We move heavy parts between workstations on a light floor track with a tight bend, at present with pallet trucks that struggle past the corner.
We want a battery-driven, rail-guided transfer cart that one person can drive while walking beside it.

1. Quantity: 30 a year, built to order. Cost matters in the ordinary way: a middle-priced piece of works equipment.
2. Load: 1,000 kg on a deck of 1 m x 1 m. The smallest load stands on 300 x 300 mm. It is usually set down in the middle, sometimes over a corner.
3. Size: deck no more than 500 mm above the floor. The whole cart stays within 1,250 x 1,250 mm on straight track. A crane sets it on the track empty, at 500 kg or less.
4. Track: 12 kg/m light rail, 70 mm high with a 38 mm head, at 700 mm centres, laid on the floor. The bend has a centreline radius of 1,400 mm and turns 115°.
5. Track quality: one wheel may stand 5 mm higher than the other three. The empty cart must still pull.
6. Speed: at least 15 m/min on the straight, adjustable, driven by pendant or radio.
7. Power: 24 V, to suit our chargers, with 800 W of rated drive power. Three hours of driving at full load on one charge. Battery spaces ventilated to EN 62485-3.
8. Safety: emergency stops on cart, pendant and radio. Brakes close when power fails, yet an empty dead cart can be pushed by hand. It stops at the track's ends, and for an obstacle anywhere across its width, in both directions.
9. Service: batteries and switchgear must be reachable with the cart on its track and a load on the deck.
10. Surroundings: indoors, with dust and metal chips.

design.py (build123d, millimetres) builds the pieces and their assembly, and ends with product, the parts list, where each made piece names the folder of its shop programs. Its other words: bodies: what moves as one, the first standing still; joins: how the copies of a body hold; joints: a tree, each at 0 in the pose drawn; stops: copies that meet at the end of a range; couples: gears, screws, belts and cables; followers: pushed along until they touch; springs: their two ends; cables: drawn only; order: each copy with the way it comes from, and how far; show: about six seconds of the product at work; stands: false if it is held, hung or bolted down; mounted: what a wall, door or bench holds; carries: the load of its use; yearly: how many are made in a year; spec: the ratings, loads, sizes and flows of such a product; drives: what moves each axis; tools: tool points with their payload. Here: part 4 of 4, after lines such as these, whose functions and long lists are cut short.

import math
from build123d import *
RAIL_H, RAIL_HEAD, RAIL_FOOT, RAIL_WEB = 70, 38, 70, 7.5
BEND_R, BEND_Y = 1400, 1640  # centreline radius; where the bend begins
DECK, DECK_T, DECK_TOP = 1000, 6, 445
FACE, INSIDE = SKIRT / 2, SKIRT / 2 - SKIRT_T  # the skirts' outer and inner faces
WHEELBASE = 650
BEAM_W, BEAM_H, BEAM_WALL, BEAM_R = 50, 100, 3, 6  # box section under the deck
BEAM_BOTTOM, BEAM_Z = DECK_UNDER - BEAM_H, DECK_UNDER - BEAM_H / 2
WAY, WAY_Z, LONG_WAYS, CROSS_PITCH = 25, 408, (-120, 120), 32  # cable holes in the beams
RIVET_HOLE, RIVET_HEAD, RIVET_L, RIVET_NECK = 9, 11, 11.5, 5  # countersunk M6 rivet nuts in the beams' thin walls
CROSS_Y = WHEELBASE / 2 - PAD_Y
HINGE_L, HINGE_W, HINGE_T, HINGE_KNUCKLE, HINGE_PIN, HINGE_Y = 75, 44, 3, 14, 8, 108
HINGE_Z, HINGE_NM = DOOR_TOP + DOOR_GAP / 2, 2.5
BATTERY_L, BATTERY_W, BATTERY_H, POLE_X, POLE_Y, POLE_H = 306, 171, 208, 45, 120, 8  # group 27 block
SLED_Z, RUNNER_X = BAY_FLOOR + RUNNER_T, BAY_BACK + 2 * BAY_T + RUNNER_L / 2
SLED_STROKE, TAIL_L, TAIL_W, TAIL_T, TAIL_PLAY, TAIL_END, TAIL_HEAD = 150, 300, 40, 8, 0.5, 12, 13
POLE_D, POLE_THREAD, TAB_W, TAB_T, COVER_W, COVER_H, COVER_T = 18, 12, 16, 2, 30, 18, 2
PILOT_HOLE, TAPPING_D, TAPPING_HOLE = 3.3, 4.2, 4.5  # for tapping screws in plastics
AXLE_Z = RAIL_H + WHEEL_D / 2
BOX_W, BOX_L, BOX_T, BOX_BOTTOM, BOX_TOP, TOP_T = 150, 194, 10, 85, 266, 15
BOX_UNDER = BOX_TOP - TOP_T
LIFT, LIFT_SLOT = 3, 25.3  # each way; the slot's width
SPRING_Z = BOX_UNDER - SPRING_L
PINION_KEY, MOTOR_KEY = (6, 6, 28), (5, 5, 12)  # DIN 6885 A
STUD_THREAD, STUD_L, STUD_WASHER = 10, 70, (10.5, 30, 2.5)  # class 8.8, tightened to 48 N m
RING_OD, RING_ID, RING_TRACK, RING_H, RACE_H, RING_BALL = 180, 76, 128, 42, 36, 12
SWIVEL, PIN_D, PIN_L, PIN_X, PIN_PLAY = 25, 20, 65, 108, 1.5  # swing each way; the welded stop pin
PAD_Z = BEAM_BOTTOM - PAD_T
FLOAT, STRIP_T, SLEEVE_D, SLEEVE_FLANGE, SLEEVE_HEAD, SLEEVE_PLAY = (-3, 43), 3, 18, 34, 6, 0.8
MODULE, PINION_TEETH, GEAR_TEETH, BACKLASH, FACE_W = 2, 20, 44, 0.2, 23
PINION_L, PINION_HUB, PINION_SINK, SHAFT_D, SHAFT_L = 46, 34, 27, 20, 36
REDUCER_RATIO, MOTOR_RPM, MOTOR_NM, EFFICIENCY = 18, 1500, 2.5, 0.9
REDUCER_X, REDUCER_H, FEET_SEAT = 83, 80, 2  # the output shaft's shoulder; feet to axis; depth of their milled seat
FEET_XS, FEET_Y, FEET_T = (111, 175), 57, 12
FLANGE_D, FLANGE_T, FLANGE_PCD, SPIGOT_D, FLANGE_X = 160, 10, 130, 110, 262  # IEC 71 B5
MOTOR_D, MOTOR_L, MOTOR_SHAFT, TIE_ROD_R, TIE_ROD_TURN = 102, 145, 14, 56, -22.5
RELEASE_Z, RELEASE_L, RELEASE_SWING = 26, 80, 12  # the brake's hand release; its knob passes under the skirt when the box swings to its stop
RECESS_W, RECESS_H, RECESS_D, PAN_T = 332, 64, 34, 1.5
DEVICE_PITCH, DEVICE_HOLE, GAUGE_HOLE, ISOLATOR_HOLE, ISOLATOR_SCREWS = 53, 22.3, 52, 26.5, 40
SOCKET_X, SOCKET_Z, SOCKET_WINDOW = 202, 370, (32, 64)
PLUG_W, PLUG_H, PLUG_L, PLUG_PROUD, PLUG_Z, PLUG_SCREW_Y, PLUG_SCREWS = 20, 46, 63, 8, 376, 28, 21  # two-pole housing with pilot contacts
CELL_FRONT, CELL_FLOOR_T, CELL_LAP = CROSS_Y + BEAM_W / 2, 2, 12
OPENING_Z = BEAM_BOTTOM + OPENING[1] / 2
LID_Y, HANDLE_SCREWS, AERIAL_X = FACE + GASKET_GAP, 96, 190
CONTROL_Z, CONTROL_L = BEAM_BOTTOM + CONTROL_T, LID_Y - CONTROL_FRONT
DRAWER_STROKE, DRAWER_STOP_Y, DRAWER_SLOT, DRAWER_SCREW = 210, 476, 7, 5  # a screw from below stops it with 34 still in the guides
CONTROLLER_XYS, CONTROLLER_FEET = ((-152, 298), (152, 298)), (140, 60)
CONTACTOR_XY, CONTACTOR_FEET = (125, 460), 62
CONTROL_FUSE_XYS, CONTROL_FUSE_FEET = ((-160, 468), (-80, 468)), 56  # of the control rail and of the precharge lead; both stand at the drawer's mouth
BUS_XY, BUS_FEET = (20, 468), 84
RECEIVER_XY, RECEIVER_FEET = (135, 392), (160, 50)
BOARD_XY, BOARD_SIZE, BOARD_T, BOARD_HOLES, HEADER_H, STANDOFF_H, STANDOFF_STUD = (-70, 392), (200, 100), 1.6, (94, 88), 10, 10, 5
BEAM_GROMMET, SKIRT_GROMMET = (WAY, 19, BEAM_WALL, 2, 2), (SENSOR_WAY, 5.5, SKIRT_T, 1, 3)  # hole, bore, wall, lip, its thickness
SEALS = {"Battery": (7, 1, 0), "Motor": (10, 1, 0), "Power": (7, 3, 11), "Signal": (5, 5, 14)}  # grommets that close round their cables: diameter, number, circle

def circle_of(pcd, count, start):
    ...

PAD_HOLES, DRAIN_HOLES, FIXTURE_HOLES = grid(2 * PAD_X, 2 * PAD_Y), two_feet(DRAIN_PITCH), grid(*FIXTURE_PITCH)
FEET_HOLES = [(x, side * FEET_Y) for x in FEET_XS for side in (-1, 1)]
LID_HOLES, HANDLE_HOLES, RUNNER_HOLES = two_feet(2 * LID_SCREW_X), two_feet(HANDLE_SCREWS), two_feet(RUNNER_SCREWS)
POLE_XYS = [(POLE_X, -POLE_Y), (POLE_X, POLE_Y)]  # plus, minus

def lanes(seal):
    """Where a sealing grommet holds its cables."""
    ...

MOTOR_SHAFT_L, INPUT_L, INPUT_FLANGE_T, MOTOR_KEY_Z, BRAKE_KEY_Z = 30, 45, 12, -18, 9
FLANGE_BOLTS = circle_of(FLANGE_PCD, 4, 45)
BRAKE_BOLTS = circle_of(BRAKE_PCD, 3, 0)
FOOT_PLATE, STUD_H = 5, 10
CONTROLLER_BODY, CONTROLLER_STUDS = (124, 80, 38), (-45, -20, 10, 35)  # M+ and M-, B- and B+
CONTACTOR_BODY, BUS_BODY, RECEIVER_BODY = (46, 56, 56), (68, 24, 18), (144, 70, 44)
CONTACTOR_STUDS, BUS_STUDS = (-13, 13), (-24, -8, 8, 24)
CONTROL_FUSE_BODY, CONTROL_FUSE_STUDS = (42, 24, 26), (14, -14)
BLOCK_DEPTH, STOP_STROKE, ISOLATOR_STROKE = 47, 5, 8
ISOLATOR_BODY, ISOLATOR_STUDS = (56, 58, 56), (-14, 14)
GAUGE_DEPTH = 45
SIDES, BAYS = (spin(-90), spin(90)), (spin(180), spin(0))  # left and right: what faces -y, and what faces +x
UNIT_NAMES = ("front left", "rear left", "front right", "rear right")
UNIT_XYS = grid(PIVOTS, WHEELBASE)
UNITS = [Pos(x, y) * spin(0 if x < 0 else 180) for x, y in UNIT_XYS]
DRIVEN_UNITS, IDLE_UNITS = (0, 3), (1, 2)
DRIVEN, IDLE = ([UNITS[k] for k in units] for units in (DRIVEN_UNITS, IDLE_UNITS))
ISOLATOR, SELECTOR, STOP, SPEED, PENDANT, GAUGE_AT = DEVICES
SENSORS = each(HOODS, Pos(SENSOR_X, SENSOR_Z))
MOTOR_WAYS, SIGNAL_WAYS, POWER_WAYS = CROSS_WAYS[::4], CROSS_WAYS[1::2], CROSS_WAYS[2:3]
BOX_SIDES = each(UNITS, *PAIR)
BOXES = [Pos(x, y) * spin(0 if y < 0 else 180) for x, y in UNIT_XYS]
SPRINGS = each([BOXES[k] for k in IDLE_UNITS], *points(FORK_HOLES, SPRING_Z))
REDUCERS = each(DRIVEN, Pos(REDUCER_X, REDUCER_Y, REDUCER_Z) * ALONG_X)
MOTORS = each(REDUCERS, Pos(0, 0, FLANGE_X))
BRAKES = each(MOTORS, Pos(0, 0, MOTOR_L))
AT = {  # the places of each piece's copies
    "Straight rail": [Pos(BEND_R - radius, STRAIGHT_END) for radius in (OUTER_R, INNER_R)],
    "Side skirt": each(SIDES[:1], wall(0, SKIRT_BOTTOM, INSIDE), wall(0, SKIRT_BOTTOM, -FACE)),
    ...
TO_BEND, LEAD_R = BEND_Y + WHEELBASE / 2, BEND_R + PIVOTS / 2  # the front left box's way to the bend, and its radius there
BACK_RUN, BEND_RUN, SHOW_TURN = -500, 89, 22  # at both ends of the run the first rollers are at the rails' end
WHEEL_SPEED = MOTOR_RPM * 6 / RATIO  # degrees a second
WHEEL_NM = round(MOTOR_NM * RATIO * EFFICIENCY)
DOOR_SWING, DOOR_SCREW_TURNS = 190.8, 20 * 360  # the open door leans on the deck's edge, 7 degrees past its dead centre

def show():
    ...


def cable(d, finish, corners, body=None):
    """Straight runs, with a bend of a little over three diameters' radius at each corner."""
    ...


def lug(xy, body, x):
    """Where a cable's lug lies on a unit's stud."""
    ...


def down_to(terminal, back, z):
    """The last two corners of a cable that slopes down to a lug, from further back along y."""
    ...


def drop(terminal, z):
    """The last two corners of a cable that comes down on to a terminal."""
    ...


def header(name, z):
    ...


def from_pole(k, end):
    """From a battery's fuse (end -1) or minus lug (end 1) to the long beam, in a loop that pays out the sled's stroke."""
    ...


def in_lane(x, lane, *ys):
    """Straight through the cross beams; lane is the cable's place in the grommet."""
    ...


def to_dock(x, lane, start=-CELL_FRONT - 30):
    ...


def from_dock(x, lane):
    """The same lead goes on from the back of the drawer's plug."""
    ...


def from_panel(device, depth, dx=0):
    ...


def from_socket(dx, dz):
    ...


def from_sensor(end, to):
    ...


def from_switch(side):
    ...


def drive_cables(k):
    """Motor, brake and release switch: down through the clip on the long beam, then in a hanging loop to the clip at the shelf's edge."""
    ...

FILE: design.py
def wiring():
    control_fuse, precharge_fuse = ([lug(xy, CONTROL_FUSE_BODY, x) for x in CONTROL_FUSE_STUDS] for xy in CONTROL_FUSE_XYS)
    bus = [lug(BUS_XY, BUS_BODY, x) for x in BUS_STUDS]
    live, switched = [lug(CONTACTOR_XY, CONTACTOR_BODY, x) for x in CONTACTOR_STUDS]
    isolator = [from_panel(0, PAN_T + ISOLATOR_BODY[2] + STUD_H, x) for x in ISOLATOR_STUDS]
    red, black, grey, high, low = "red rubber", "black rubber", "grey rubber", live[2], CONTROL_Z + 39
    (way,), (battery, charge, isolated) = POWER_WAYS, lanes("Power")
    turn, across = (way + battery[0], POLE_Y, WAY_Z), [(x, -WHEELBASE / 2, WAY_Z) for x in (SOCKET_X - 60, isolator[0][0][0] + 60)]
    receiver, contactor = RECEIVER_XY[0] - RECEIVER_BODY[0] / 2, CONTACTOR_XY[0] - CONTACTOR_BODY[0] / 2
    leads = [
        cable(7, red, from_pole(0, -1) + [turn] + in_lane(way, battery, POLE_Y - 40, -CELL_FRONT - 30) + isolator[0][::-1]),
        cable(7, black, from_pole(0, 1) + from_pole(1, -1)[::-1]),
        cable(7, black, from_pole(1, 1) + [turn] + to_dock(way, battery, POLE_Y + 40)),
        cable(7, red, isolator[1] + to_dock(way, isolated)),
        cable(7, red, from_socket(0, PLUG_H / 4) + across + isolator[0][:1]),
        cable(7, black, from_socket(0, -PLUG_H / 4) + to_dock(way, charge)),
        cable(7, red, from_dock(way, isolated) + down_to(live, -45, high)),
        cable(7, black, from_dock(way, battery) + down_to(bus[3], -40, WAY_Z)),
        cable(7, black, from_dock(way, charge) + down_to(bus[2], -40, WAY_Z)),
        cable(7, red, [live, *down_to(control_fuse[0], -45, high)]),
        cable(3, red, down_to(control_fuse[1], -25, WAY_Z)[::-1] + header("supply", WAY_Z)),
        cable(3, black, down_to(bus[2], -35, WAY_Z)[::-1] + header("supply", WAY_Z)),
        cable(7, red, down_to(switched, -25, high)[::-1] + down_to(precharge_fuse[0], -45, high)),
        cable(3, red, down_to(precharge_fuse[1], -25, WAY_Z)[::-1] + header("precharge", WAY_Z)),
        cable(5, grey, [(contactor - x, CONTACTOR_XY[1], low) for x in (0, 40)] + header("contactor", WAY_Z)),
        cable(5, grey, [(receiver - x, RECEIVER_XY[1], low) for x in (0, 20)] + header("receiver", low)),
        cable(3, black, [(AERIAL_X, y, OPENING_Z) for y in (LID_Y - 10, RECEIVER_XY[1] + RECEIVER_BODY[1] / 2)]),
    ]
    signals = {"front sensor": from_sensor(-1, -335), "forward limit": from_switch(-1), "selector": from_panel(1, BLOCK_DEPTH), "stop": from_panel(2, BLOCK_DEPTH),
               "speed": from_panel(3, BLOCK_DEPTH), "pendant": from_panel(4, 18), "gauge": from_panel(5, GAUGE_DEPTH), "charge pilot": from_socket(PLUG_W / 2 - 4, 0),
               "reverse limit": from_switch(1), "rear sensor": from_sensor(1, CROSS_Y - 75)}
    for (name, start), (x, lane) in zip(signals.items(), [(x, lane) for x in SIGNAL_WAYS for lane in lanes("Signal")]):
        leads += [cable(5, black if "sensor" in name or "limit" in name else grey, start + to_dock(x, lane, *[CROSS_Y - 75] * (name == "rear sensor"))),
                  cable(5, grey, from_dock(x, lane) + header(name, WAY_Z))]
    for k, (end, name) in enumerate(((-1, "front"), (1, "rear"))):
        *motor, minus, plus = (lug(CONTROLLER_XYS[k], CONTROLLER_BODY, -end * x) for x in CONTROLLER_STUDS)
        plug = (plus[0] - end * 18, plus[1], CONTROL_Z + CONTROLLER_BODY[2])
        *cores, brake, release = (from_dock(MOTOR_WAYS[k], lane) for lane in circle_of(10, 4, 225))
        leads += [cable(7, red, down_to(switched, -45, high)[::-1] + down_to(plus, 45, high)),
                  cable(7, black, down_to(bus[k], -40, WAY_Z)[::-1] + down_to(minus, 45, WAY_Z)),
                  cable(5, grey, drop(plug, WAY_Z)[::-1] + header(f"{name} controller", WAY_Z)),
                  *[cable(5, colour, core + down_to(stud, 40, WAY_Z)) for colour, core, stud in zip((red, black), cores, motor[::-end])],  # crossed at the rear
                  cable(3, grey, brake + drop(plug, WAY_Z)), cable(3, grey, release + header(f"{name} release", WAY_Z)),
                  *drive_cables(k)]
    return leads


# ---------------------------------------------------------------- The product's lists

def copies(name, part=0, parts=1):
    """The names of a piece's copies, or of one of their equal shares."""
    count = len(AT.get(name, [0])) // parts
    return [f"{name}-{part * count + n + 1}" for n in range(count)]


def share(names, part=0, parts=1):
    return [copy for name in names.split(", ") for copy in copies(name, part, parts)]


def made(names, material, finish, **more):
    return {name: {"folder": name.lower().replace(" ", "_"), "material": material, "finish": finish, **more} for name in names.split(", ")}


def standard(names, size, **more):
    return {name: {"bought": size, **more} for name in names.split(", ")}


def unit(sold_as, *parts):
    """The parts of a bought unit: name, material, finish, grams, and any threads."""
    return {name: {"bought": sold_as, "material": material, "finish": finish, "grams": grams, **({"threads": threads} if threads else {})}
            for name, material, finish, grams, *threads in parts}


PITCHES = {3: 0.5, 4: 0.7, 5: 0.8, 6: 1, 8: 1.25, 10: 1.5, 12: 1.75, 22: 1.5, GAUGE_HOLE - 0.5: 1.5}


def thread(d, start, end, xy=(0, 0), male=False):
    return {"male": male, "d": d, "pitch": PITCHES[d], "from": [*xy, start], "to": [*xy, end]}


def grommets(name, size, grams):
    hole, bore, wall = size[:3]
    return {name: {"bought": f"open grommet for a {hole} mm hole, bore {bore}, {wall} mm wall", "material": "rubber", "finish": "black rubber", "grams": grams, "flexible": True}}


def seals():
    return {f"{seal} grommet": {"bought": f"sealing grommet for a {WAY} mm hole and {count} x {d} mm cable, {BEAM_WALL} mm wall", "material": "rubber", "finish": "black rubber",
                                "grams": 4, "flexible": True} for seal, (d, count, _) in SEALS.items()}


def bolts(names, d, length, grams, finish="zinc steel"):
    """Their thread is 2 d + 6 long."""
    return unit(f"hex flange bolt M{d} x {length}, class 8.8, zinc plated, DIN 6921",
                *[(name, "steel, class 8.8", finish, grams, thread(d, min(0, 2 * d + 6 - length), -length, male=True)) for name in names.split(", ")])


def keys(names, key):
    return unit("parallel key DIN6885 A {} x {} x {}, steel C45".format(*key),
                *[(name, "steel C45", "bright steel", round(math.prod(key) * 0.0073, 1)) for name in names.split(", ")])


def panel_device(name, body, grams, finish):
    return [(body, "pa6", finish, grams, thread(22, -11, 0, male=True)), (f"{name} ring", "pa6", "grey plastic", 2, thread(22, -PAN_T - 6, -PAN_T))]


MILD, SHEET = "mild steel S235", "steel DC01"
YELLOW, BLACK, BLUE, GREY, RUST = "#f2cd12 paint", "#141414 paint", "#2f72cf paint", "#454c54 paint", "#5c4034 paint"
PIECES = {
    **made("Deck, Front skirt, Rear skirt, Side skirt, Long beam, Cross beam, Outrigger, Corner outrigger, Eyebolt boss, Swivel pad, Battery tray, "
           "Tray wall, Tray back, Door sill, Bay door, Switch leg, Socket lug, Cell floor, Lintel, Drawer guide", MILD, YELLOW),
    **made("Keeper cheek, Idle keeper cheek, Drive cheek, Plain cheek, Box end, Axle keeper, Drive box top, Idle box top, Fixed swivel plate", MILD, BLACK),
    **made("Shelf gusset, Stop pin, Bracket plate, Bracket foot, Bracket gusset", MILD, BLACK),
    **made("Floating swivel plate, Pinion washer, Battery clamp, Battery sled, Sled tail", MILD, "zinc steel"),
    **made("Float sleeve, Roller bush", "steel C45", "zinc steel"),
    **made("Hub spacer, Wheel spacer, Grooved spacer, Spring fork", MILD, "blackened steel"),
    **made("Panel frame, Panel pan, Sensor hood, Sensor stay", SHEET, BLUE),
    **made("Box floor", SHEET, BLACK),
    **made("Control plate, Drawer lid, Dock upright", "aluminium 5052-H32", "aluminium"),
    **made("Drive wheel, Idle wheel", "alloy steel 42CrMo4", "blackened steel"),
    **made("Axle", "steel C45", "blackened steel"),
    **made("Wheel gear, Pinion", "case-hardening steel 16MnCr5", "bright steel"),
    **made("Wear strip", "PTFE", "white plastic"),
    **made("Sled runner", "acetal (POM)", "white plastic"),
    **made("Gear case", "PA12", "grey plastic"),
    **made("Felt ring", "felt", "felt"),
    **made("Battery mat", "rubber", "black rubber"),
    **made("Battery pad, Lid gasket", "foam", "black rubber"),
    **made("Relay board", "FR4", "green plastic"),
    **made("Foot shim", "stainless steel 304", "stainless steel"),
    **made("Wheel spring", "spring steel", "blackened steel"),

    **standard("Board screw", "ISO7045 M3x6"),
    **standard("Panel screw, Hood screw, Stay screw", "ISO7045 M4x8"),
    **standard("Isolator screw, Switchgear screw, Floor screw", "ISO7045 M4x10"),
    **standard("Sensor screw", "ISO7045 M4x25"),
    **standard("Sensor nut", "ISO4032 M4"),
    **standard("Stud nut", "ISO4032 M10"),
    **standard("Switch screw", "ISO7045 M4x30"),
    **standard("Dock plug screw, Drawer stop", "ISO7045 M5x10"),
    **standard("Clip screw, Handle screw", "ISO7045 M5x12"),
    **standard("Socket screw", "ISO7045 M5x25"),
    **standard("Clamp screw, Loop screw, Dock socket screw", "ISO7045 M6x16"),
    **standard("Control plate screw", "ISO7045 M6x12"),
    **standard("Door screw", "ISO7045 M6x12", finish=YELLOW),
    **standard("Brake screw", "ISO4762 M4x45"),
    **standard("Pinion screw", "ISO4762 M6x20"),
    **standard("Tail screw", "ISO4762 M8x10"),
    **standard("Motor bolt", "ISO4762 M8x25"),
    **standard("Reducer screw", "ISO4762 M8x30"),
    **standard("Reducer washer", "ISO7089 M8"),
    **standard("Spring seat", "ISO7089 M16"),
    **standard("Inner race screw, Outer race screw", "ISO4762 M8x40"),
    **standard("Pad bolt", "ISO4762 M12x30"),
    **standard("Sleeve screw", "ISO4762 M12x40"),
    **standard("Gear screw", "ISO7380 M5x40"),
    **standard("Pole screw", "ISO7380 M8x12"),
    **standard("Runner screw", f"TAPPING {TAPPING_D}x13"),
    **standard("Gear case screw", f"TAPPING {TAPPING_D}x19"),
    **unit("sealed ball bearing 6206-2RS, 30 x 62 x 16", ("Wheel bearing outer ring", "bearing steel 100Cr6", "bright steel", 140),
           ("Wheel bearing inner ring", "bearing steel 100Cr6", "bright steel", 60)),
    **unit("sealed yoke track roller bearing NATR20-PP, 20 x 47 x 25", ("Guide roller", "bearing steel 100Cr6", "bright steel", 175),
           ("Roller bearing inner ring", "bearing steel 100Cr6", "bright steel", 75)),
    **unit("large washer ISO7093 M10, 30 x 2.5, zinc steel", ("Roller washer", "steel", "zinc steel", 12)),
    **bolts("Roller stud", STUD_THREAD, STUD_L, 57),
    **bolts("Bracket bolt", 10, 20, 28, BLACK),
    **bolts("Keeper bolt", 8, 16, 14, BLACK),
    **unit("heavy washer DIN 7349 M10, 10.5 x 25 x 4, zinc steel", ("Slot washer", "steel", "zinc steel", 12.7)),
    **unit("spring lock washer M10, DIN 127 B, 10.2 x 18.1 x 2.2", ("Lock washer", "zinc steel", "zinc steel", 2.6)),
    **unit("hexagon weld nut DIN 929 M5, plain steel", ("Weld nut", "steel", "bright steel", 1.6, thread(5, 0, 4))),
    **unit("blind rivet nut M6, countersunk head, sheet 1.7-4, steel", ("Rivet nut", "steel", "zinc steel", 3.4, thread(6, -RIVET_NECK, -RIVET_L))),
    **unit("slotted spring pin ISO 8752 5 x 40, heavy duty", ("Gear dowel", "spring steel", "blackened steel", 3.7)),
    **unit("grease nipple M6, DIN 71412 C, 90 degrees", ("Grease nipple", "steel", "zinc steel", 8.3, thread(6, 0, -5.5, male=True))),
    **keys("Pinion key", PINION_KEY), **keys("Motor key, Brake key", MOTOR_KEY),
    **unit("male-female hexagon standoff M3 x 10 + 5, brass", ("Standoff", "brass", "brass", 2, thread(3, STANDOFF_H - 6, STANDOFF_H), thread(3, 0, -STANDOFF_STUD, male=True))),
    **unit("bow handle 10 x 96, M5, aluminium", ("Drawer handle", "aluminium", "aluminium", 30, *[thread(5, 0, 12, xy) for xy in HANDLE_HOLES])),
    **unit(f"adjustable torque hinge 75 x 44 x 3, {HINGE_NM} N m, steel, undrilled for welding, with a removable friction pin",
           ("Fixed hinge leaf", "steel", YELLOW, 66), ("Door hinge leaf", "steel", YELLOW, 53), ("Hinge pin", "steel", YELLOW, 31)),
    **unit("nylon cable clip for 10 mm, 12 wide, hole 6.4", ("Cable clip", "pa6", "black plastic", 1.3)),
    **grommets("Beam grommet", BEAM_GROMMET, 2.8), **grommets("Skirt grommet", SKIRT_GROMMET, 1), **seals(),
    **unit("light rail 12 kg/m, straight, 2400 long", ("Straight rail", "rail steel", RUST, 29300)),
    **unit("light rail 12 kg/m, roll-bent to radius 1750", ("Outer rail", "rail steel", RUST, 45300)),
    **unit("light rail 12 kg/m, roll-bent to radius 1050", ("Inner rail", "rail steel", RUST, 31300)),

    **unit("sealed four-point slewing ring bearing 76 x 180 x 42, static 160 kN",
           ("Slewing inner race", "alloy steel 42CrMo4", "blackened steel", 2200), ("Slewing outer race", "alloy steel 42CrMo4", "blackened steel", 3200)),
    **unit("in-line helical gearbox reducer 18:1, 100 N m, foot-mounted, long output hub with pilot, IEC 71 B5 input, shaft 20",
           ("Reducer case", "aluminium A380, with its gears and oil", GREY, 6500,
            *[{"male": False, "d": 8, "pitch": PITCHES[8], "from": [-REDUCER_H, y, z], "to": [FEET_T - REDUCER_H, y, z]} for z, y in FEET_HOLES],
            *[thread(8, FLANGE_X, FLANGE_X - INPUT_FLANGE_T, xy) for xy in FLANGE_BOLTS]),
           ("Reducer output", "steel", "bright steel", 930, thread(6, 0.5 - SHAFT_L, 18.5 - SHAFT_L)), ("Reducer input", "steel", "bright steel", 120)),
    **unit("permanent-magnet DC motor 24 V 400 W, 1500 rpm, 21 A, IEC 71 B5, second shaft end",
           ("Motor stator", "steel, ferrite and aluminium", GREY, 5300, *[thread(4, MOTOR_L, MOTOR_L - 12, xy) for xy in BRAKE_BOLTS]),
           ("Motor rotor", "steel and copper", "bright steel", 2200)),
    **unit("spring-applied brake 4 N m, 24 V, bore 14, 87 x 36.3, with latching hand release, short lever, and its switch", ("Brake body", MILD, "zinc steel", 613),
           ("Brake armature", MILD, "blackened steel", 207), ("Brake disc", "steel hub, aluminium disc with linings", "black plastic", 80), ("Release lever", MILD, "zinc steel", 80)),

    **unit("sealed lead-acid battery 12 V 100 Ah, group 27, M8 terminals", ("Battery", "lead and ABS", "#2a2c30 plastic", 29000,
           *[thread(8, BATTERY_H + POLE_H, BATTERY_H + POLE_H - POLE_THREAD, xy) for xy in POLE_XYS])),
    **unit("MIDI fuse 60 A 32 V, 2 kA, in a flat holder for an M8 battery pole, with snap cover", ("Main fuse", "PA6-GF30 and copper", "black plastic", 50), ("Fuse cover", "pa6", "#c8161c plastic", 11)),
    **unit("copper tube cable lug 10 mm2, M8, tinned", ("Pole lug", "copper", "bright steel", 8)),
    "Pole boot": {"bought": "insulating boot for an M8 battery pole and its lug", "material": "rubber", "finish": "black rubber", "grams": 16, "flexible": True},
    **unit("DC motor controller 24 V 50 A peak, 2200 uF, logic fed from B+, with enable input, neutral-start lock, fault contact, dual-drive link and 24 V 1 A brake output",
           ("Motor controller", "aluminium", "aluminium", 620)),
    **unit("DC contactor 24 V coil 8 W, 100 A, with magnetic blow-out and a mirror contact", ("Main contactor", "PA6-GF30 and copper", "black plastic", 390)),
    **unit("blade fuse 2 A 32 V in a covered holder with M6 studs", ("Control fuse", "PA6-GF30 and copper", "black plastic", 45)),
    **unit("blind-mate drawer connector, socket half, 3 x 80 A, 4 x 50 A and 48 x 5 A, crimp contacts", ("Dock socket", "PBT-GF30 and copper", "grey plastic", 230)),
    **unit("blind-mate drawer connector, plug half, floating 2 mm, 3 x 80 A, 4 x 50 A and 48 x 5 A, crimp contacts", ("Dock plug", "PBT-GF30 and copper", "grey plastic", 230)),
    **unit("bus bar 150 A, four M6 studs", ("Negative bus", "PA6-GF30 and brass", "black plastic", 90)),
    **unit("industrial radio remote receiver 24 V 3 W, two direction relays, and two stop relays that stay closed while its handset is logged off",
           ("Radio receiver", "ABS", "#d8dadc plastic", 380)),
    **unit("puck aerial 433 MHz, 40 mm, M10 stud, sealed", ("Aerial", "ABS and brass", "black plastic", 35, thread(10, 0, -14, male=True)), ("Aerial nut", "brass", "brass", 3, thread(10, 0, 4))),
    **unit("mushroom battery isolator switch 125 A 48 V, pull on, push off",
           ("Isolator body", "PA6-GF30 and copper", "black plastic", 290, *[thread(4, -PAN_T, -PAN_T - 10, (0, side * ISOLATOR_SCREWS / 2)) for side in (-1, 1)]),
           ("Isolator knob", "ABS", "#c8161c plastic", 35)),
    **unit("selector switch 22 mm with long handle, 3 detents and a contact for each, 24 V 3 A", *panel_device("Selector", "Selector head", 14, "chrome"),
           ("Selector handle", "pa6", "black plastic", 7), ("Selector contacts", "pa6", "grey plastic", 28)),
    **unit("emergency stop button 22 mm, low 40 mm head, latching, pull release, 2 NC, 24 V 3 A", *panel_device("Stop", "Stop head", 14, "black plastic"),
           ("Stop button", "pa6", "#e0302c plastic", 16), ("Stop contacts", "pa6", "grey plastic", 28)),
    **unit("panel potentiometer 22 mm, 10 kOhm, screw terminals", *panel_device("Speed", "Speed head", 14, "black plastic"),
           ("Speed knob", "aluminium", "aluminium", 10), ("Speed potentiometer", "pa6", "grey plastic", 28)),
    **unit("panel socket 22 mm, 7 poles, 24 V 5 A, keyed, with a bridging plug as its cap", *panel_device("Pendant", "Pendant socket", 18, "black plastic"),
           ("Socket cap", "rubber", "black rubber", 6)),
    **unit("battery gauge and hour meter 24 V 0.5 W, round 52 mm", ("Battery gauge", "ABS", "black plastic", 85, thread(GAUGE_HOLE - 0.5, -GAUGE_DEPTH, 0, male=True)),
           ("Gauge lamps", "PC", "#7fe040 plastic", 0.2), ("Gauge ring", "ABS", "black plastic", 5, thread(GAUGE_HOLE - 0.5, -PAN_T - 6, -PAN_T))),
    **unit("two-pole keyed battery connector 80 A, with two pilot contacts", ("Charging socket", "PC and copper", "#b4b4ac plastic", 90)),
    **unit("diffuse photoelectric sensor 24 V 1 W, 1 m, IP66, relay output", ("Optical sensor", "PBT", "black plastic", 45), ("Sensor lens", "PC", "#ff2a14 plastic", 0.5)),
    **unit("limit switch 24 V 5 A with adjustable roller lever, 1 NO + 1 NC, IP65", ("Limit switch", "zinc and pa6", "#3c444c plastic", 110), ("Switch lever", "steel", "zinc steel", 40)),
}


def own(k, driven, idle):
    """The copy that a wheel unit has, of the one piece or the other."""
    return f"{driven if k in DRIVEN_UNITS else idle}-{k // 2 + 1}"


def spacers_of(k):
    return copies("Wheel spacer" if k in DRIVEN_UNITS else "Grooved spacer", k // 2, 2)


CHEEKS = [(own(k, "Keeper cheek", "Idle keeper cheek"), own(k, "Drive cheek", "Plain cheek")) for k in range(4)]
TOPS, PLATES, TREADS = ([own(k, *pair) for k in range(4)] for pair in (("Drive box top", "Idle box top"), ("Fixed swivel plate", "Floating swivel plate"), ("Drive wheel", "Idle wheel")))
BODIES = {"track": share("Straight rail, Outer rail, Inner rail")}
for k, name in enumerate(UNIT_NAMES):
    BODIES[f"{name} box"] = [*CHEEKS[k], TOPS[k], *share(
        "Box end, Box floor, Floor screw, Stop pin, Axle keeper, Keeper bolt, Bracket plate, Bracket foot, Bracket gusset, Bracket bolt, "
        "Roller bearing inner ring, Roller washer, Roller stud, Roller bush, Slot washer, Lock washer, Stud nut, Slewing inner race, Inner race screw", k, 4)]
    axle_parts = share("Axle, Wheel bearing inner ring, Hub spacer", k, 4) + spacers_of(k)
    if k in DRIVEN_UNITS:
        BODIES[f"{name} box"] += axle_parts
    else:
        BODIES[f"{name} box"] += copies("Wheel spring", k // 2, 2)
        BODIES[f"{name} axle"] = axle_parts + share("Spring fork, Spring seat", k // 2, 2)
    BODIES[f"{name} wheel"] = [TREADS[k], *copies("Wheel bearing outer ring", k, 4)]
for k, side in enumerate(("left", "right")):
    driven, idle = UNIT_NAMES[DRIVEN_UNITS[k]], UNIT_NAMES[IDLE_UNITS[k]]
    BODIES[f"{driven} box"] += [f"Cable clip-{k + 1}", f"Clip screw-{k + 1}", *share(
        "Shelf gusset, Gear case, Felt ring, Gear case screw, Grease nipple, Reducer case, Foot shim, Reducer washer, Reducer screw, Motor stator, Motor bolt, Brake body, Brake armature, Brake screw", k, 2)]
    BODIES[f"{driven} wheel"] += share("Wheel gear, Gear dowel, Gear screw", k, 2)
    BODIES[f"{driven} pinion"] = share("Reducer output, Pinion, Pinion key, Pinion washer, Pinion screw", k, 2)
    BODIES[f"{driven} rotor"] = share("Motor rotor, Motor key, Reducer input, Brake disc, Brake key", k, 2)
    BODIES[f"{driven} release"] = copies("Release lever", k, 2)
    BODIES[f"{idle} float"] = copies("Floating swivel plate", k, 2) + share("Slewing outer race, Outer race screw", IDLE_UNITS[k], 4)
    BODIES[f"{side} door"] = share("Bay door, Door hinge leaf", k, 2) + copies("Battery pad", k, 2)[1:]
    BODIES[f"{side} battery"] = share("Battery sled, Sled tail, Tail screw, Battery mat, Battery, Main fuse, Fuse cover, Pole lug, Pole boot, Pole screw", k, 2) + copies("Battery pad", k, 2)[:1]
    BODIES[f"{side} drawer screw"] = copies("Control plate screw", 1 - k, 2)
SWITCHGEAR = "Motor controller, Main contactor, Control fuse, Negative bus, Radio receiver"
BODIES["control drawer"] = share(f"Control plate, Drawer lid, Dock upright, Dock plug, Dock plug screw, Drawer handle, Handle screw, Aerial, Aerial nut, {SWITCHGEAR}, "
                                 "Switchgear screw, Standoff, Relay board, Board screw")
BODIES |= {f"door screw {n + 1}": copies("Door screw", n, 4) for n in range(4)}
BODIES |= {f"roller {n + 1}": copies("Guide roller", n, 16) for n in range(16)}
CONTROL_PARTS = {  # the moving and the fixed part of what a hand or the track's end works
    "isolator": ("Isolator knob-1", "Isolator body-1"), "selector": ("Selector handle-1", "Selector head-1"), "stop button": ("Stop button-1", "Stop head-1"),
    "speed knob": ("Speed knob-1", "Speed head-1"), "forward limit": ("Switch lever-1", "Limit switch-1"), "reverse limit": ("Switch lever-2", "Limit switch-2")}
BODIES |= {name: [moving] for name, (moving, _) in CONTROL_PARTS.items()}
BODIES["frame"] = [copy for name in PIECES for copy in copies(name) if not any(copy in body for body in BODIES.values())]


def joined(how, piece, to, parts=1):
    """Each copy of a piece, joined to the first copy of another in the same share."""
    return [[copy, copies(to, part, parts)[0], how] for part in range(parts) for copy in share(piece, part, parts)]


JOINS = [
    *joined("weld", "Long beam, Cross beam, Outrigger, Corner outrigger, Battery tray, Tray wall, Front skirt, Rear skirt, Side skirt", "Deck"),
    *joined("weld", "Outrigger, Corner outrigger, Swivel pad, Battery tray, Tray wall, Tray back, Drawer guide", "Long beam", 2),
    *[["Cell floor-1", to, "weld"] for to in (*copies("Long beam"), "Cross beam-2", "Rear skirt-1")],
    *[["Lintel-1", to, "weld"] for to in (*copies("Long beam"), "Deck-1", "Rear skirt-1")],
    *joined("weld", "Drawer lid, Dock upright", "Control plate"), *joined("glue", "Lid gasket", "Rear skirt"),
    *[[cross, long, "weld"] for cross in copies("Cross beam") for long in copies("Long beam")],
    *[[end, side, "weld"] for end in share("Front skirt, Rear skirt") for side in copies("Side skirt")],
    *[[end, long, "weld"] for end in share("Front skirt, Rear skirt") for long in copies("Long beam")],
    *[[f"Swivel pad-{pad}", f"{beam}-{n}", "weld"] for beam, pads in (("Outrigger", (3, 2, 5, 8)), ("Corner outrigger", (4, 1, 6, 7))) for n, pad in enumerate(pads, 1)],
    *joined("weld", "Outrigger, Corner outrigger, Fixed hinge leaf", "Side skirt", 2),
    *[[nut, to, "weld"] for nut, to in zip(copies("Weld nut"), ("Long beam-1", "Long beam-2", "Long beam-2", "Cell floor-1"))],

    *[[nut, to, "crimp"] for nut, to in zip(copies("Rivet nut"), 3 * ["Long beam-1"] + 3 * ["Long beam-2"] + 2 * ["Cross beam-2"])],
    *joined("weld", "Eyebolt boss", "Corner outrigger", 4),
    *joined("weld", "Tray wall, Tray back, Door sill", "Battery tray", 2),
    *joined("weld", "Door hinge leaf", "Bay door", 2),
    *joined("weld", "Switch leg", "Side skirt", 2),
    *joined("weld", "Sled tail", "Battery sled", 2), *joined("press", "Pole boot", "Battery", 2), *joined("snap", "Fuse cover", "Main fuse", 2),
    *joined("glue", "Battery mat", "Battery sled", 2), *joined("rests", "Battery", "Battery mat", 2), *joined("press", "Socket cap", "Pendant socket"),
    *[[pad, f"{wall_behind}-{k + 1}", "glue"] for k in (0, 1) for pad, wall_behind in zip(copies("Battery pad", k, 2), ("Battery sled", "Bay door"))],
    *joined("weld", "Socket lug", "Front skirt"), *joined("weld", "Panel pan", "Panel frame"),
    *[[plate, top, "weld"] for k, top in enumerate(TOPS) for plate in (*CHEEKS[k], *copies("Box end", k, 4))],
    *[[cheek, end, "weld"] for k in range(4) for cheek in CHEEKS[k] for end in copies("Box end", k, 4)],
    *joined("weld", "Bracket plate, Bracket gusset", "Bracket foot", 8), *joined("weld", "Bracket gusset", "Bracket plate", 8),
    *[[pin, top, "weld"] for pin, top in zip(copies("Stop pin"), TOPS)],
    *joined("weld", "Shelf gusset", "Drive box top", 2), *joined("weld", "Shelf gusset", "Drive cheek", 2),
    *[[ring, wheel, "press"] for k, wheel in enumerate(TREADS) for ring in copies("Wheel bearing outer ring", k, 4)],
    *joined("press", "Gear dowel", "Drive wheel", 2),
    *joined("glue", "Felt ring", "Gear case", 2),
    *[[grommet, "Cross beam-2", "snap"] for grommet in share("Power grommet, Signal grommet")],
]


def hinge(name, on, moves, at, axis, **more):
    return {"name": name, "type": "hinge", "on": on, "moves": moves, "at": [round(v, 3) for v in at], "axis": axis, **more}


X, Y, Z = [1, 0, 0], [0, 1, 0], [0, 0, 1]


def back(way):
    return [-v for v in way]


def along(place, local=Z):
    """A direction of a placed piece, in the cart's frame."""
    return [round(v, 3) + 0 for v in (place * Pos(*local)).position - place.position]


JOINTS = [{"name": "travel", "type": "turn-slide", "on": "track", "moves": "front left box", "at": [BEND_R, -WHEELBASE / 2, RAIL_H], "axis": Y, "about": back(Z),
           "range": {"slide": [BACK_RUN, TO_BEND], "turn": [0, BEND_RUN]}, "lifts_off": True}]
STOPS, COUPLES, DRIVES, COILS = [], [], [], []
for k, (name, (x, y)) in enumerate(zip(UNIT_NAMES, UNIT_XYS)):
    box, carrier = f"{name} box", "frame" if k in DRIVEN_UNITS else f"{name} float"
    if k in IDLE_UNITS:
        JOINTS.append({"name": carrier, "type": "slide", "on": "frame", "moves": carrier, "at": [x, y, PAD_Z], "axis": along(UNITS[k], back(X)), "range": list(FLOAT), "holds_by": "load"})
        STOPS += [{"joint": carrier, "at": end, "between": [PLATES[k], copies("Float sleeve", k // 2, 2)[-1]]} for end in FLOAT]
    on, moves, axis = (box, carrier, back(Z)) if k == 0 else (carrier, box, Z)
    JOINTS.append(hinge(f"{name} swivel", on, moves, (x, y, BOX_TOP + RING_H / 2), axis, range=[-SWIVEL, SWIVEL], holds_by="load"))
    STOPS += [{"joint": f"{name} swivel", "at": end, "between": [f"Stop pin-{k + 1}", PLATES[k]]} for end in (-SWIVEL, SWIVEL)]
    axle = box if k in DRIVEN_UNITS else f"{name} axle"
    if k in IDLE_UNITS:
        JOINTS.append({"name": axle, "type": "slide", "on": box, "moves": axle, "at": [x, y, AXLE_Z], "axis": Z, "range": [-LIFT, LIFT]})
        STOPS += [{"joint": axle, "at": end, "between": [f"Axle-{k + 1}", CHEEKS[k][1]]} for end in (-LIFT, LIFT)]
        COILS += [{"copy": copy, "from": [axle, [at.position.X, y, SPRING_Z]], "to": [box, [at.position.X, y, BOX_UNDER]]}
                  for copy, at in zip(copies("Wheel spring", k // 2, 2), SPRINGS[k // 2 * 2:])]
    JOINTS.append(hinge(f"{name} wheel", axle, f"{name} wheel", (x, y, AXLE_Z), back(X)))
    JOINTS += [hinge(f"roller {n + 1}", box, f"roller {n + 1}", AT["Guide roller"][n].position, Z) for n in range(4 * k, 4 * k + 4)]
for k, name in enumerate(UNIT_NAMES[n] for n in DRIVEN_UNITS):
    JOINTS += [hinge(f"{name} {shaft}", f"{name} box", f"{name} {shaft}", at[k].position, back(X)) for shaft, at in (("pinion", REDUCERS), ("rotor", MOTORS))]
    COUPLES += [{"follows": f"{name} pinion", "drive": f"{name} wheel", "ratio": -GEAR_TEETH / PINION_TEETH, "between": share("Pinion, Wheel gear", k, 2)},
                {"follows": f"{name} rotor", "drive": f"{name} pinion", "ratio": REDUCER_RATIO, "between": share("Reducer input, Reducer output", k, 2), "unit": True}]
    DRIVES.append({"joint": f"{name} wheel", "by": share("Motor stator, Motor rotor", k, 2), "rated": WHEEL_NM, "peak": 2 * WHEEL_NM, "speed": WHEEL_SPEED, "brake": True})
    # Thrown over, the lever holds its brake open, so that a dead cart can be pushed; its switch then keeps the drives off.
    JOINTS.append(hinge(f"{name} release", f"{name} box", f"{name} release", AT["Release lever"][k].position, along(BRAKES[k], Y), range=[0, RELEASE_SWING],
                        holds_by=share("Release lever, Brake body", k, 2)))


def screw_joint(name, at):
    return {**hinge(name, "frame", name, at.position, along(at)), "type": "screw", "pitch": PITCHES[6], "range": [0, DOOR_SCREW_TURNS], "comes_out": True}


JOINTS += [screw_joint(f"{side} drawer screw", at) for side, at in zip(("right", "left"), AT["Control plate screw"])]
JOINTS.append({**hinge("control drawer", "frame", "control drawer", (0, FACE, BEAM_BOTTOM), Y), "type": "slide", "range": [0, DRAWER_STROKE],
               "after": {f"{side} drawer screw": DOOR_SCREW_TURNS for side in ("left", "right")}})
STOPS += [{"joint": "control drawer", "at": 0, "between": ["Drawer lid-1", "Drawer guide-1"]}, {"joint": "control drawer", "at": DRAWER_STROKE, "between": ["Control plate-1", "Drawer stop-1"]}]
for k, (side, out) in enumerate((("left", -1), ("right", 1))):
    screws = [f"door screw {2 * k + n}" for n in (1, 2)]
    JOINTS += [screw_joint(screw, at) for screw, at in zip(screws, AT["Door screw"][2 * k:])]
    JOINTS.append(hinge(f"{side} door", "frame", f"{side} door", (out * (FACE + HINGE_KNUCKLE / 2), 0, HINGE_Z), [0, -out, 0], range=[0, DOOR_SWING],
                        after={screw: DOOR_SCREW_TURNS for screw in screws}, holds_by=[f"{leaf} hinge leaf-{2 * k + 1}" for leaf in ("Fixed", "Door")]))
    JOINTS.append({**hinge(f"{side} battery", "frame", f"{side} battery", (out * RUNNER_X, 0, SLED_Z), [out, 0, 0]), "type": "slide", "range": [0, SLED_STROKE],
                   "after": {**JOINTS[-1]["after"], f"{side} door": DOOR_SWING}})
    STOPS += [{"joint": f"{side} battery", "at": at, "between": share(f"{stop}, Tray back", k, 2)} for at, stop in ((0, "Battery sled"), (SLED_STROKE, "Tail screw"))]
    STOPS += [{"joint": f"{side} door", "at": at, "between": [f"Bay door-{k + 1}", stop]} for at, stop in ((0, f"Door sill-{2 * k + 1}"), (DOOR_SWING, "Deck-1"))]
for name, kind, at, axis, span in (("isolator", "slide", ISOLATOR, Y, [0, ISOLATOR_STROKE]), ("stop button", "slide", STOP, Y, [0, STOP_STROKE]),
                                   ("selector", "hinge", SELECTOR, Y, [-45, 45]), ("speed knob", "hinge", SPEED, Y, [0, 270]),
                                   ("forward limit", "hinge", AT["Switch lever"][0], X, [-70, 70]), ("reverse limit", "hinge", AT["Switch lever"][1], X, [-70, 70])):
    JOINTS.append({**hinge(name, "frame", name, at.position, axis, range=span, holds_by=list(CONTROL_PARTS[name])), "type": kind})

RAILS = (["Straight rail-1", "Outer rail-1"], ["Straight rail-2", "Inner rail-1"])
STEERED_BY = {"front left swivel": 14, "rear left swivel": 6, "front right swivel": 11, "rear right swivel": 15, "rear left float": 7, "front right float": 10}
FOLLOWERS = [{"joint": joint, "between": [f"Guide roller-{n}", *RAILS[(n - 1) // 8]], "pushed": True} for joint, n in STEERED_BY.items()]
FOLLOWERS += [{"joint": f"{UNIT_NAMES[k]} axle", "between": [TREADS[k], *RAILS[k // 2]], "toward": -1} for k in IDLE_UNITS]


def put(names, way=None, travel=0, **more):
    return {"put": [names] if isinstance(names, str) else names, **({"from": way, "travel": travel} if way else {}), **more}


def one_by_one(names, way, travel):
    return [put(name, way, travel) for name in names]


def fitted(name, travel, part=0, parts=1, local=Z):
    """A step for each copy, which goes in along its own axis."""
    return [put(copy, along(AT[name][int(copy.split("-")[-1]) - 1], local), travel) for copy in copies(name, part, parts)]


def group(name, *steps):
    return {"group": name, "steps": list(steps)}


def roller_group(n):
    return group(f"roller {n + 1}", put(share("Guide roller, Roller bearing inner ring", n, 16)), put(f"Roller bush-{n + 1}", Z, 30),
                 put(f"Roller washer-{n + 1}", back(Z), 10), put(f"Roller stud-{n + 1}", back(Z), 75))


def bracket_group(n):
    return group(f"bracket {n + 1}", put(f"Bracket foot-{n + 1}"), put(f"Bracket plate-{n + 1}", Z, 30), put(copies("Bracket gusset", n, 8), Z, 150),
                 put([f"@roller {2 * n + k}" for k in (1, 2)], back(Z), 45), *[put(copies(name, n, 8), Z, 30) for name in ("Slot washer", "Lock washer", "Stud nut")])


def gearmotor_groups(k):
    mine, inward = lambda names: share(names, k, 2), along(DRIVEN[k], X)
    return [group(f"motor {k + 1}", put(mine("Motor stator, Motor rotor")), *fitted("Motor key", 10, k, 2), *fitted("Brake key", 10, k, 2),
                  put(mine("Brake body, Brake armature, Brake disc, Release lever"), inward, 40), put(mine("Brake screw"), inward, 50)),
            group(f"gearmotor {k + 1}", put(mine("Reducer case, Reducer output, Reducer input")),
                  put(mine("Pinion key"), path=[[4 * v for v in along(AT["Pinion key"][k])], [-40 * v for v in inward]]), put(mine("Pinion"), back(inward), 45),
                  put(mine("Pinion washer"), back(inward), 15), put(mine("Pinion screw"), back(inward), 35), put(f"@motor {k + 1}", inward, 40), put(mine("Motor bolt"), inward, 30)),
            group(f"gear case {k + 1}", put(mine("Gear case")), put(mine("Felt ring"), back(inward), 10)),
            group(f"gear {k + 1}", put(mine("Wheel gear")), put(f"@gear case {k + 1}", back(inward), 45))]


def wheel_group(k):
    """The first spacer's nose takes the hub spacer, so that the axle finds one straight bore."""
    rings, spacers = [share("Wheel bearing outer ring, Wheel bearing inner ring", 2 * k + n, 8) for n in (0, 1)], spacers_of(k)
    way, n = along(BOXES[k], X), k // 2
    steps = [put(TREADS[k]), put(rings[0], back(way), 25), put(spacers[0], back(way), 30), put(f"Hub spacer-{k + 1}", way, 50), put(rings[1], way, 25), put(spacers[1], way, 30)]
    if k in DRIVEN_UNITS:
        steps += [put(f"@gear {n + 1}", way, 45), put(copies("Gear dowel", n, 2), way, 45), put(copies("Gear screw", n, 2), way, 45)]
    return group(f"wheel {k + 1}", *steps)


def unit_groups(k):
    """A wheel unit is finished on the bench, upside down, roller brackets and all. A clamp presses an idle wheel 5 on to its springs while the axle goes in."""
    mine, way, n = lambda names: share(names, k, 4), along(BOXES[k], X), k // 2
    weldment = [put(TOPS[k]), put(list(CHEEKS[k]), back(Z), 30), put(mine("Box end"), back(Z), 170), put(mine("Stop pin"), Z, 20)]
    steps = [put(copies(name, n, 2), back(Z), 180) for name in ("Wheel spring", "Spring seat", "Spring fork") if k in IDLE_UNITS]
    steps += [put(f"@wheel {k + 1}", back(Z), 160), put(mine("Axle"), back(way), 180), put(mine("Axle keeper"), path=[[0, 0, 12], [-30 * way[0], 0, 0]]),
              put(mine("Keeper bolt"), back(way), 25)]
    if k in DRIVEN_UNITS:
        weldment.append(put(f"Shelf gusset-{n + 1}", back(Z), 110))
        steps += [put(share("Gear case screw, Grease nipple", n, 2), way, 25), put(f"@gearmotor {n + 1}", way, 250), put(copies("Foot shim", n, 2), way, 105),
                  put(copies("Reducer washer", n, 2), Z, 10), put(copies("Reducer screw", n, 2), Z, 35),
                  put(f"Cable clip-{n + 1}", Z, 15), put(f"Clip screw-{n + 1}", Z, 15)]
    steps += [put(mine("Box floor"), back(Z), 20), put(mine("Floor screw"), back(Z), 12)]
    for side in (2 * k, 2 * k + 1):
        steps += [put(f"@bracket {side + 1}", along(BOX_SIDES[side], Y), 30), put(copies("Bracket bolt", side, 8), along(BOX_SIDES[side], Y), 46)]
    return [wheel_group(k),
            group(f"swivel {k + 1}", put(PLATES[k]), put(mine("Slewing inner race, Slewing outer race"), back(Z), 20), put(mine("Outer race screw"), back(Z), 45)),
            group(f"wheel unit {k + 1}", *weldment, *steps, put(f"@swivel {k + 1}", Z, 60), put(mine("Inner race screw"), Z, 60))]


def panel_group():
    steps = [put("Panel frame-1"), put("Panel pan-1", Y, 20), put("Isolator body-1", Y, 30), put(copies("Isolator screw"), back(Y), 45), put("Isolator knob-1", back(Y), 40)]
    for front, behind in (("Selector head, Selector handle", "Selector ring, Selector contacts"), ("Stop head, Stop button", "Stop ring, Stop contacts"),
                          ("Speed head, Speed knob", "Speed ring, Speed potentiometer"), ("Pendant socket, Socket cap", "Pendant ring"), ("Battery gauge, Gauge lamps", "Gauge ring")):
        steps += [put(share(front), back(Y), 85), *one_by_one(share(behind), Y, 50)]
    return group("panel", *steps)


def body_steps():
    steps = [put("Deck-1"), put(copies("Long beam"), back(Z), 30), put(copies("Weld nut")[:2], back(Y), 20), put("Weld nut-3", Y, 20),
             put(copies("Cross beam"), back(Z), 110), put(copies("Outrigger"), back(Z), 110),
             put([f"@corner {n}" for n in (1, 2, 3, 4)], back(Z), 110), put("Lintel-1", back(Z), 110), put(copies("Drawer guide"), back(Z), 30),
             put(copies("Swivel pad"), back(Z), 30), put("Cell floor-1", back(Z), 30), put("Weld nut-4", back(Z), 20), put(copies("Battery tray"), back(Z), 290)]
    for k, out in enumerate((back(X), X)):
        steps += [put(f"Tray wall-{k + 1}", out, 200), put(f"Tray back-{k + 1}", out, 200), put(copies("Door sill", k, 2), out, 20),
                  put(f"Side skirt-{k + 1}", out, 20), put(copies("Fixed hinge leaf", k, 2), out, 20), put(f"Switch leg-{k + 1}", out, 20)]
    return steps + [put("Rear skirt-1", Y, 20), put("Front skirt-1", back(Y), 20), put("Socket lug-1", back(Z), 150), *fitted("Rivet nut", 15)]


def electric_steps():
    steps = [*[step for kind in ("Beam", "Skirt", *SEALS) for step in fitted(f"{kind} grommet", 10)], put("Lid gasket-1", Y, 10),
             put("Dock socket-1", Y, 260), put(copies("Dock socket screw"), Y, 270),
             put(copies("Cable clip")[2:5], back(Z), 80), put(copies("Clip screw")[2:], back(Z), 70), *fitted("Cable clip", 20)[5:], *fitted("Loop screw", 20),
             put("Charging socket-1", back(Y), 70), put(copies("Socket screw"), back(X), 30), put("@panel", back(Y), 110), put(copies("Panel screw"), back(Y), 12)]
    for k, out in enumerate((back(Y), Y)):
        steps += [put(f"@sensor {k + 1}", out, 15), put(copies("Stay screw", k, 2), out, 50), put(f"Sensor hood-{k + 1}", out, 60), put(copies("Hood screw", k, 2), out, 12),
                  put(share("Limit switch, Switch lever", k, 2), back(Y), 30), put(copies("Switch screw", k, 2), back(Y), 35)]
    return steps


def from_below(name, drop):
    """Up beside the roller brackets, then across to its hole."""
    for n, copy in enumerate(copies(name)):
        x, y = PAD_HOLES[n % 4]
        aside = along((DRIVEN if name == "Pad bolt" else IDLE)[n // 4], (math.copysign(25, x), math.copysign(10, y), 0))
        yield put(copy, path=[[0, 0, -drop], aside, [0, 0, -230]])


def running_gear_steps():
    return [put(copies("Wear strip"), back(Z), 60), *one_by_one([f"@wheel unit {k}" for k in (1, 2, 3, 4)], back(Z), 260),
            *from_below("Pad bolt", 32), *from_below("Float sleeve", 25), *from_below("Sleeve screw", 42)]


def bay_groups(k):
    out, pads = along(BAYS[k], X), copies("Battery pad", k, 2)
    return [group(f"door {k + 1}", put(f"Bay door-{k + 1}"), put(copies("Door hinge leaf", k, 2), out, 20), put(pads[1], back(out), 10)),
            group(f"battery {k + 1}", put(f"Battery sled-{k + 1}"), put(f"Sled tail-{k + 1}", back(Z), 20), put(f"Battery mat-{k + 1}", Z, 50), put(pads[0], Z, 40),
                  put(f"Battery-{k + 1}", out, 190), *[put(share(names, k, 2), Z, 25) for names in ("Main fuse, Pole lug", "Pole screw", "Fuse cover, Pole boot")])]


def bay_steps(k):
    """The battery slides in and out under its slackened clamp."""
    out = along(BAYS[k], X)
    return [put(copies("Sled runner", k, 2), out, 200), put(copies("Runner screw", k, 2), back(Z), 15),
            put(f"Battery clamp-{k + 1}", path=[[0, 0, -12], [out[0] * 200, 0, 0]]), put(copies("Clamp screw", k, 2), out, 200), put(f"@battery {k + 1}", out, 380),
            put(f"Tail screw-{k + 1}", back(Z), 15), put(f"@door {k + 1}", path=[[0, 0, -8], [out[0] * 30, 0, 0]]), *fitted("Hinge pin", 80, k, 2), put(copies("Door screw", k, 2), out, 15)]


# Every screw in the wheel units and drives goes in with thread locker.
ORDER = [
    put("Straight rail-1"), *one_by_one(BODIES["track"][1:], Z, 100),
    *[group(f"corner {n + 1}", put(f"Corner outrigger-{n + 1}"), put(f"Eyebolt boss-{n + 1}", path=[[0, 0, -5], [along(BAYS[n // 2], X)[0] * 90, 0, 0]])) for n in range(4)],
    *bay_groups(0), *bay_groups(1),
    *[roller_group(n) for n in range(16)], *[bracket_group(n) for n in range(8)],
    *[step for k in (0, 1) for step in gearmotor_groups(k)], *[step for k in range(4) for step in unit_groups(k)],
    panel_group(),
    *[group(f"sensor {k + 1}", put(f"Sensor stay-{k + 1}"), put(share("Optical sensor, Sensor lens", k, 2), along(SENSORS[k], back(X)), 20),
            *fitted("Sensor screw", 30, k, 2), *fitted("Sensor nut", 25, k, 2)) for k in (0, 1)],
    group("controls", put("Control plate-1"), put("Drawer lid-1", Y, 20), put("Dock upright-1", Z, 20), put("Dock plug-1", back(Y), 45), put(copies("Dock plug screw"), back(Y), 30),
          put(share("Drawer handle, Aerial"), Y, 20), put(share("Handle screw, Aerial nut"), back(Y), 20),
          put(copies("Standoff"), Z, 15), put(share(SWITCHGEAR), Z, 70), put(copies("Switchgear screw"), Z, 60), put("Relay board-1", Z, 20), put(copies("Board screw"), Z, 10)),
    group("cart", *body_steps(), *electric_steps(), *running_gear_steps(), put("@controls", Y, 310), put("Drawer stop-1", back(Z), 15), put(copies("Control plate screw"), Y, 15),
          *bay_steps(0), *bay_steps(1)),
    put("@cart", Z, 100),
]
PAYLOAD_KG = 1000  # spread over 300 x 300 at least

product = {
    "name": "Rail-guided electric transfer cart",
    "yearly": 30,
    "pieces": PIECES,
    "bodies": BODIES,
    "joins": JOINS,
    "joints": JOINTS,
    "stops": STOPS,
    "couples": COUPLES,
    "followers": FOLLOWERS,
    "springs": COILS,
    "drives": DRIVES,
    "tools": [{"on": "Deck-1", "at": [0, 0, DECK_TOP], "payload_kg": PAYLOAD_KG}],
    "carries": [{"on": ["Deck-1"], "newtons": round(PAYLOAD_KG * 9.81)}],
    # Power rail: two 12 V 100 Ah batteries in series, each with a 60 A fuse on its plus pole; isolator, docking connector, main contactor; 24 V, 10 mm2.
    # The charging socket hangs on the isolator's battery stud, behind the fuses.
    # Control rail: 24 V from the contactor's live stud, in 10 mm2 as far as its 2 A fuse; it feeds relays, contactor coil, receiver, sensors and gauge, 0.9 A in all.
    # Each motor (21 A, 42 A peak) and its brake (0.83 A): one 50 A controller, by a cable of 2 x 4 + 4 x 0.5 mm2 that also carries the release switch.
    # The two drives face opposite ways, so the front motor has red on M+ and black on M-, and the rear one red on M- and black on M+: both then pull the same way.
    # The controllers are linked as a limited-slip differential: equal currents while their speeds lie within the bend's 0.6 : 1; beyond that the gripping wheel takes over.
    # Start: the selector's middle position sets the ready relay, through the contactor's mirror contact, so not with a welded contactor. Choosing a station then charges
    # the controllers through 22 ohm and the second 2 A fuse (1.1 A, time constant 0.1 s); 0.8 s later the contactor closes and stays closed, and only then do directions pass.
    # Stops: the panel's button, the pendant's button and the radio's stop relays lie in series ahead of the selector, in the feed and in the return of the contactor's coil,
    # so each works whichever station is chosen. That cuts both drives, and the brakes close. A pulled pendant or a lost radio link does the same; without a pendant
    # its socket takes the bridging plug. Only the selector's middle position resets.
    # The charging plug's pilot contacts, the switch of a released brake and a controller's fault contact open the same chain.
    # Front sensor and forward limit switch: in series with the forward relay. Rear sensor and reverse limit switch: with the reverse relay.
    # Either also drops the run relay, which takes the direction away should a direction relay stick.
    # Selector, pendant socket, receiver, speed knob and gauge: one cable each to a header of its own size on the relay board. There is no encoder and no fan.
    "cables": wiring(),
    "order": ORDER,
    "show": show(),
    "stands": False,
    "mounted": BODIES["track"],  # the rails' floor clips and fishplates, and the strikers for the limit switches, are fitted on site and left off
    "spec": {"grams": 535000, "volts": 24, "watts": 800},  # the mass is an estimate: 400 kg for the cart and 135 kg for the track
}
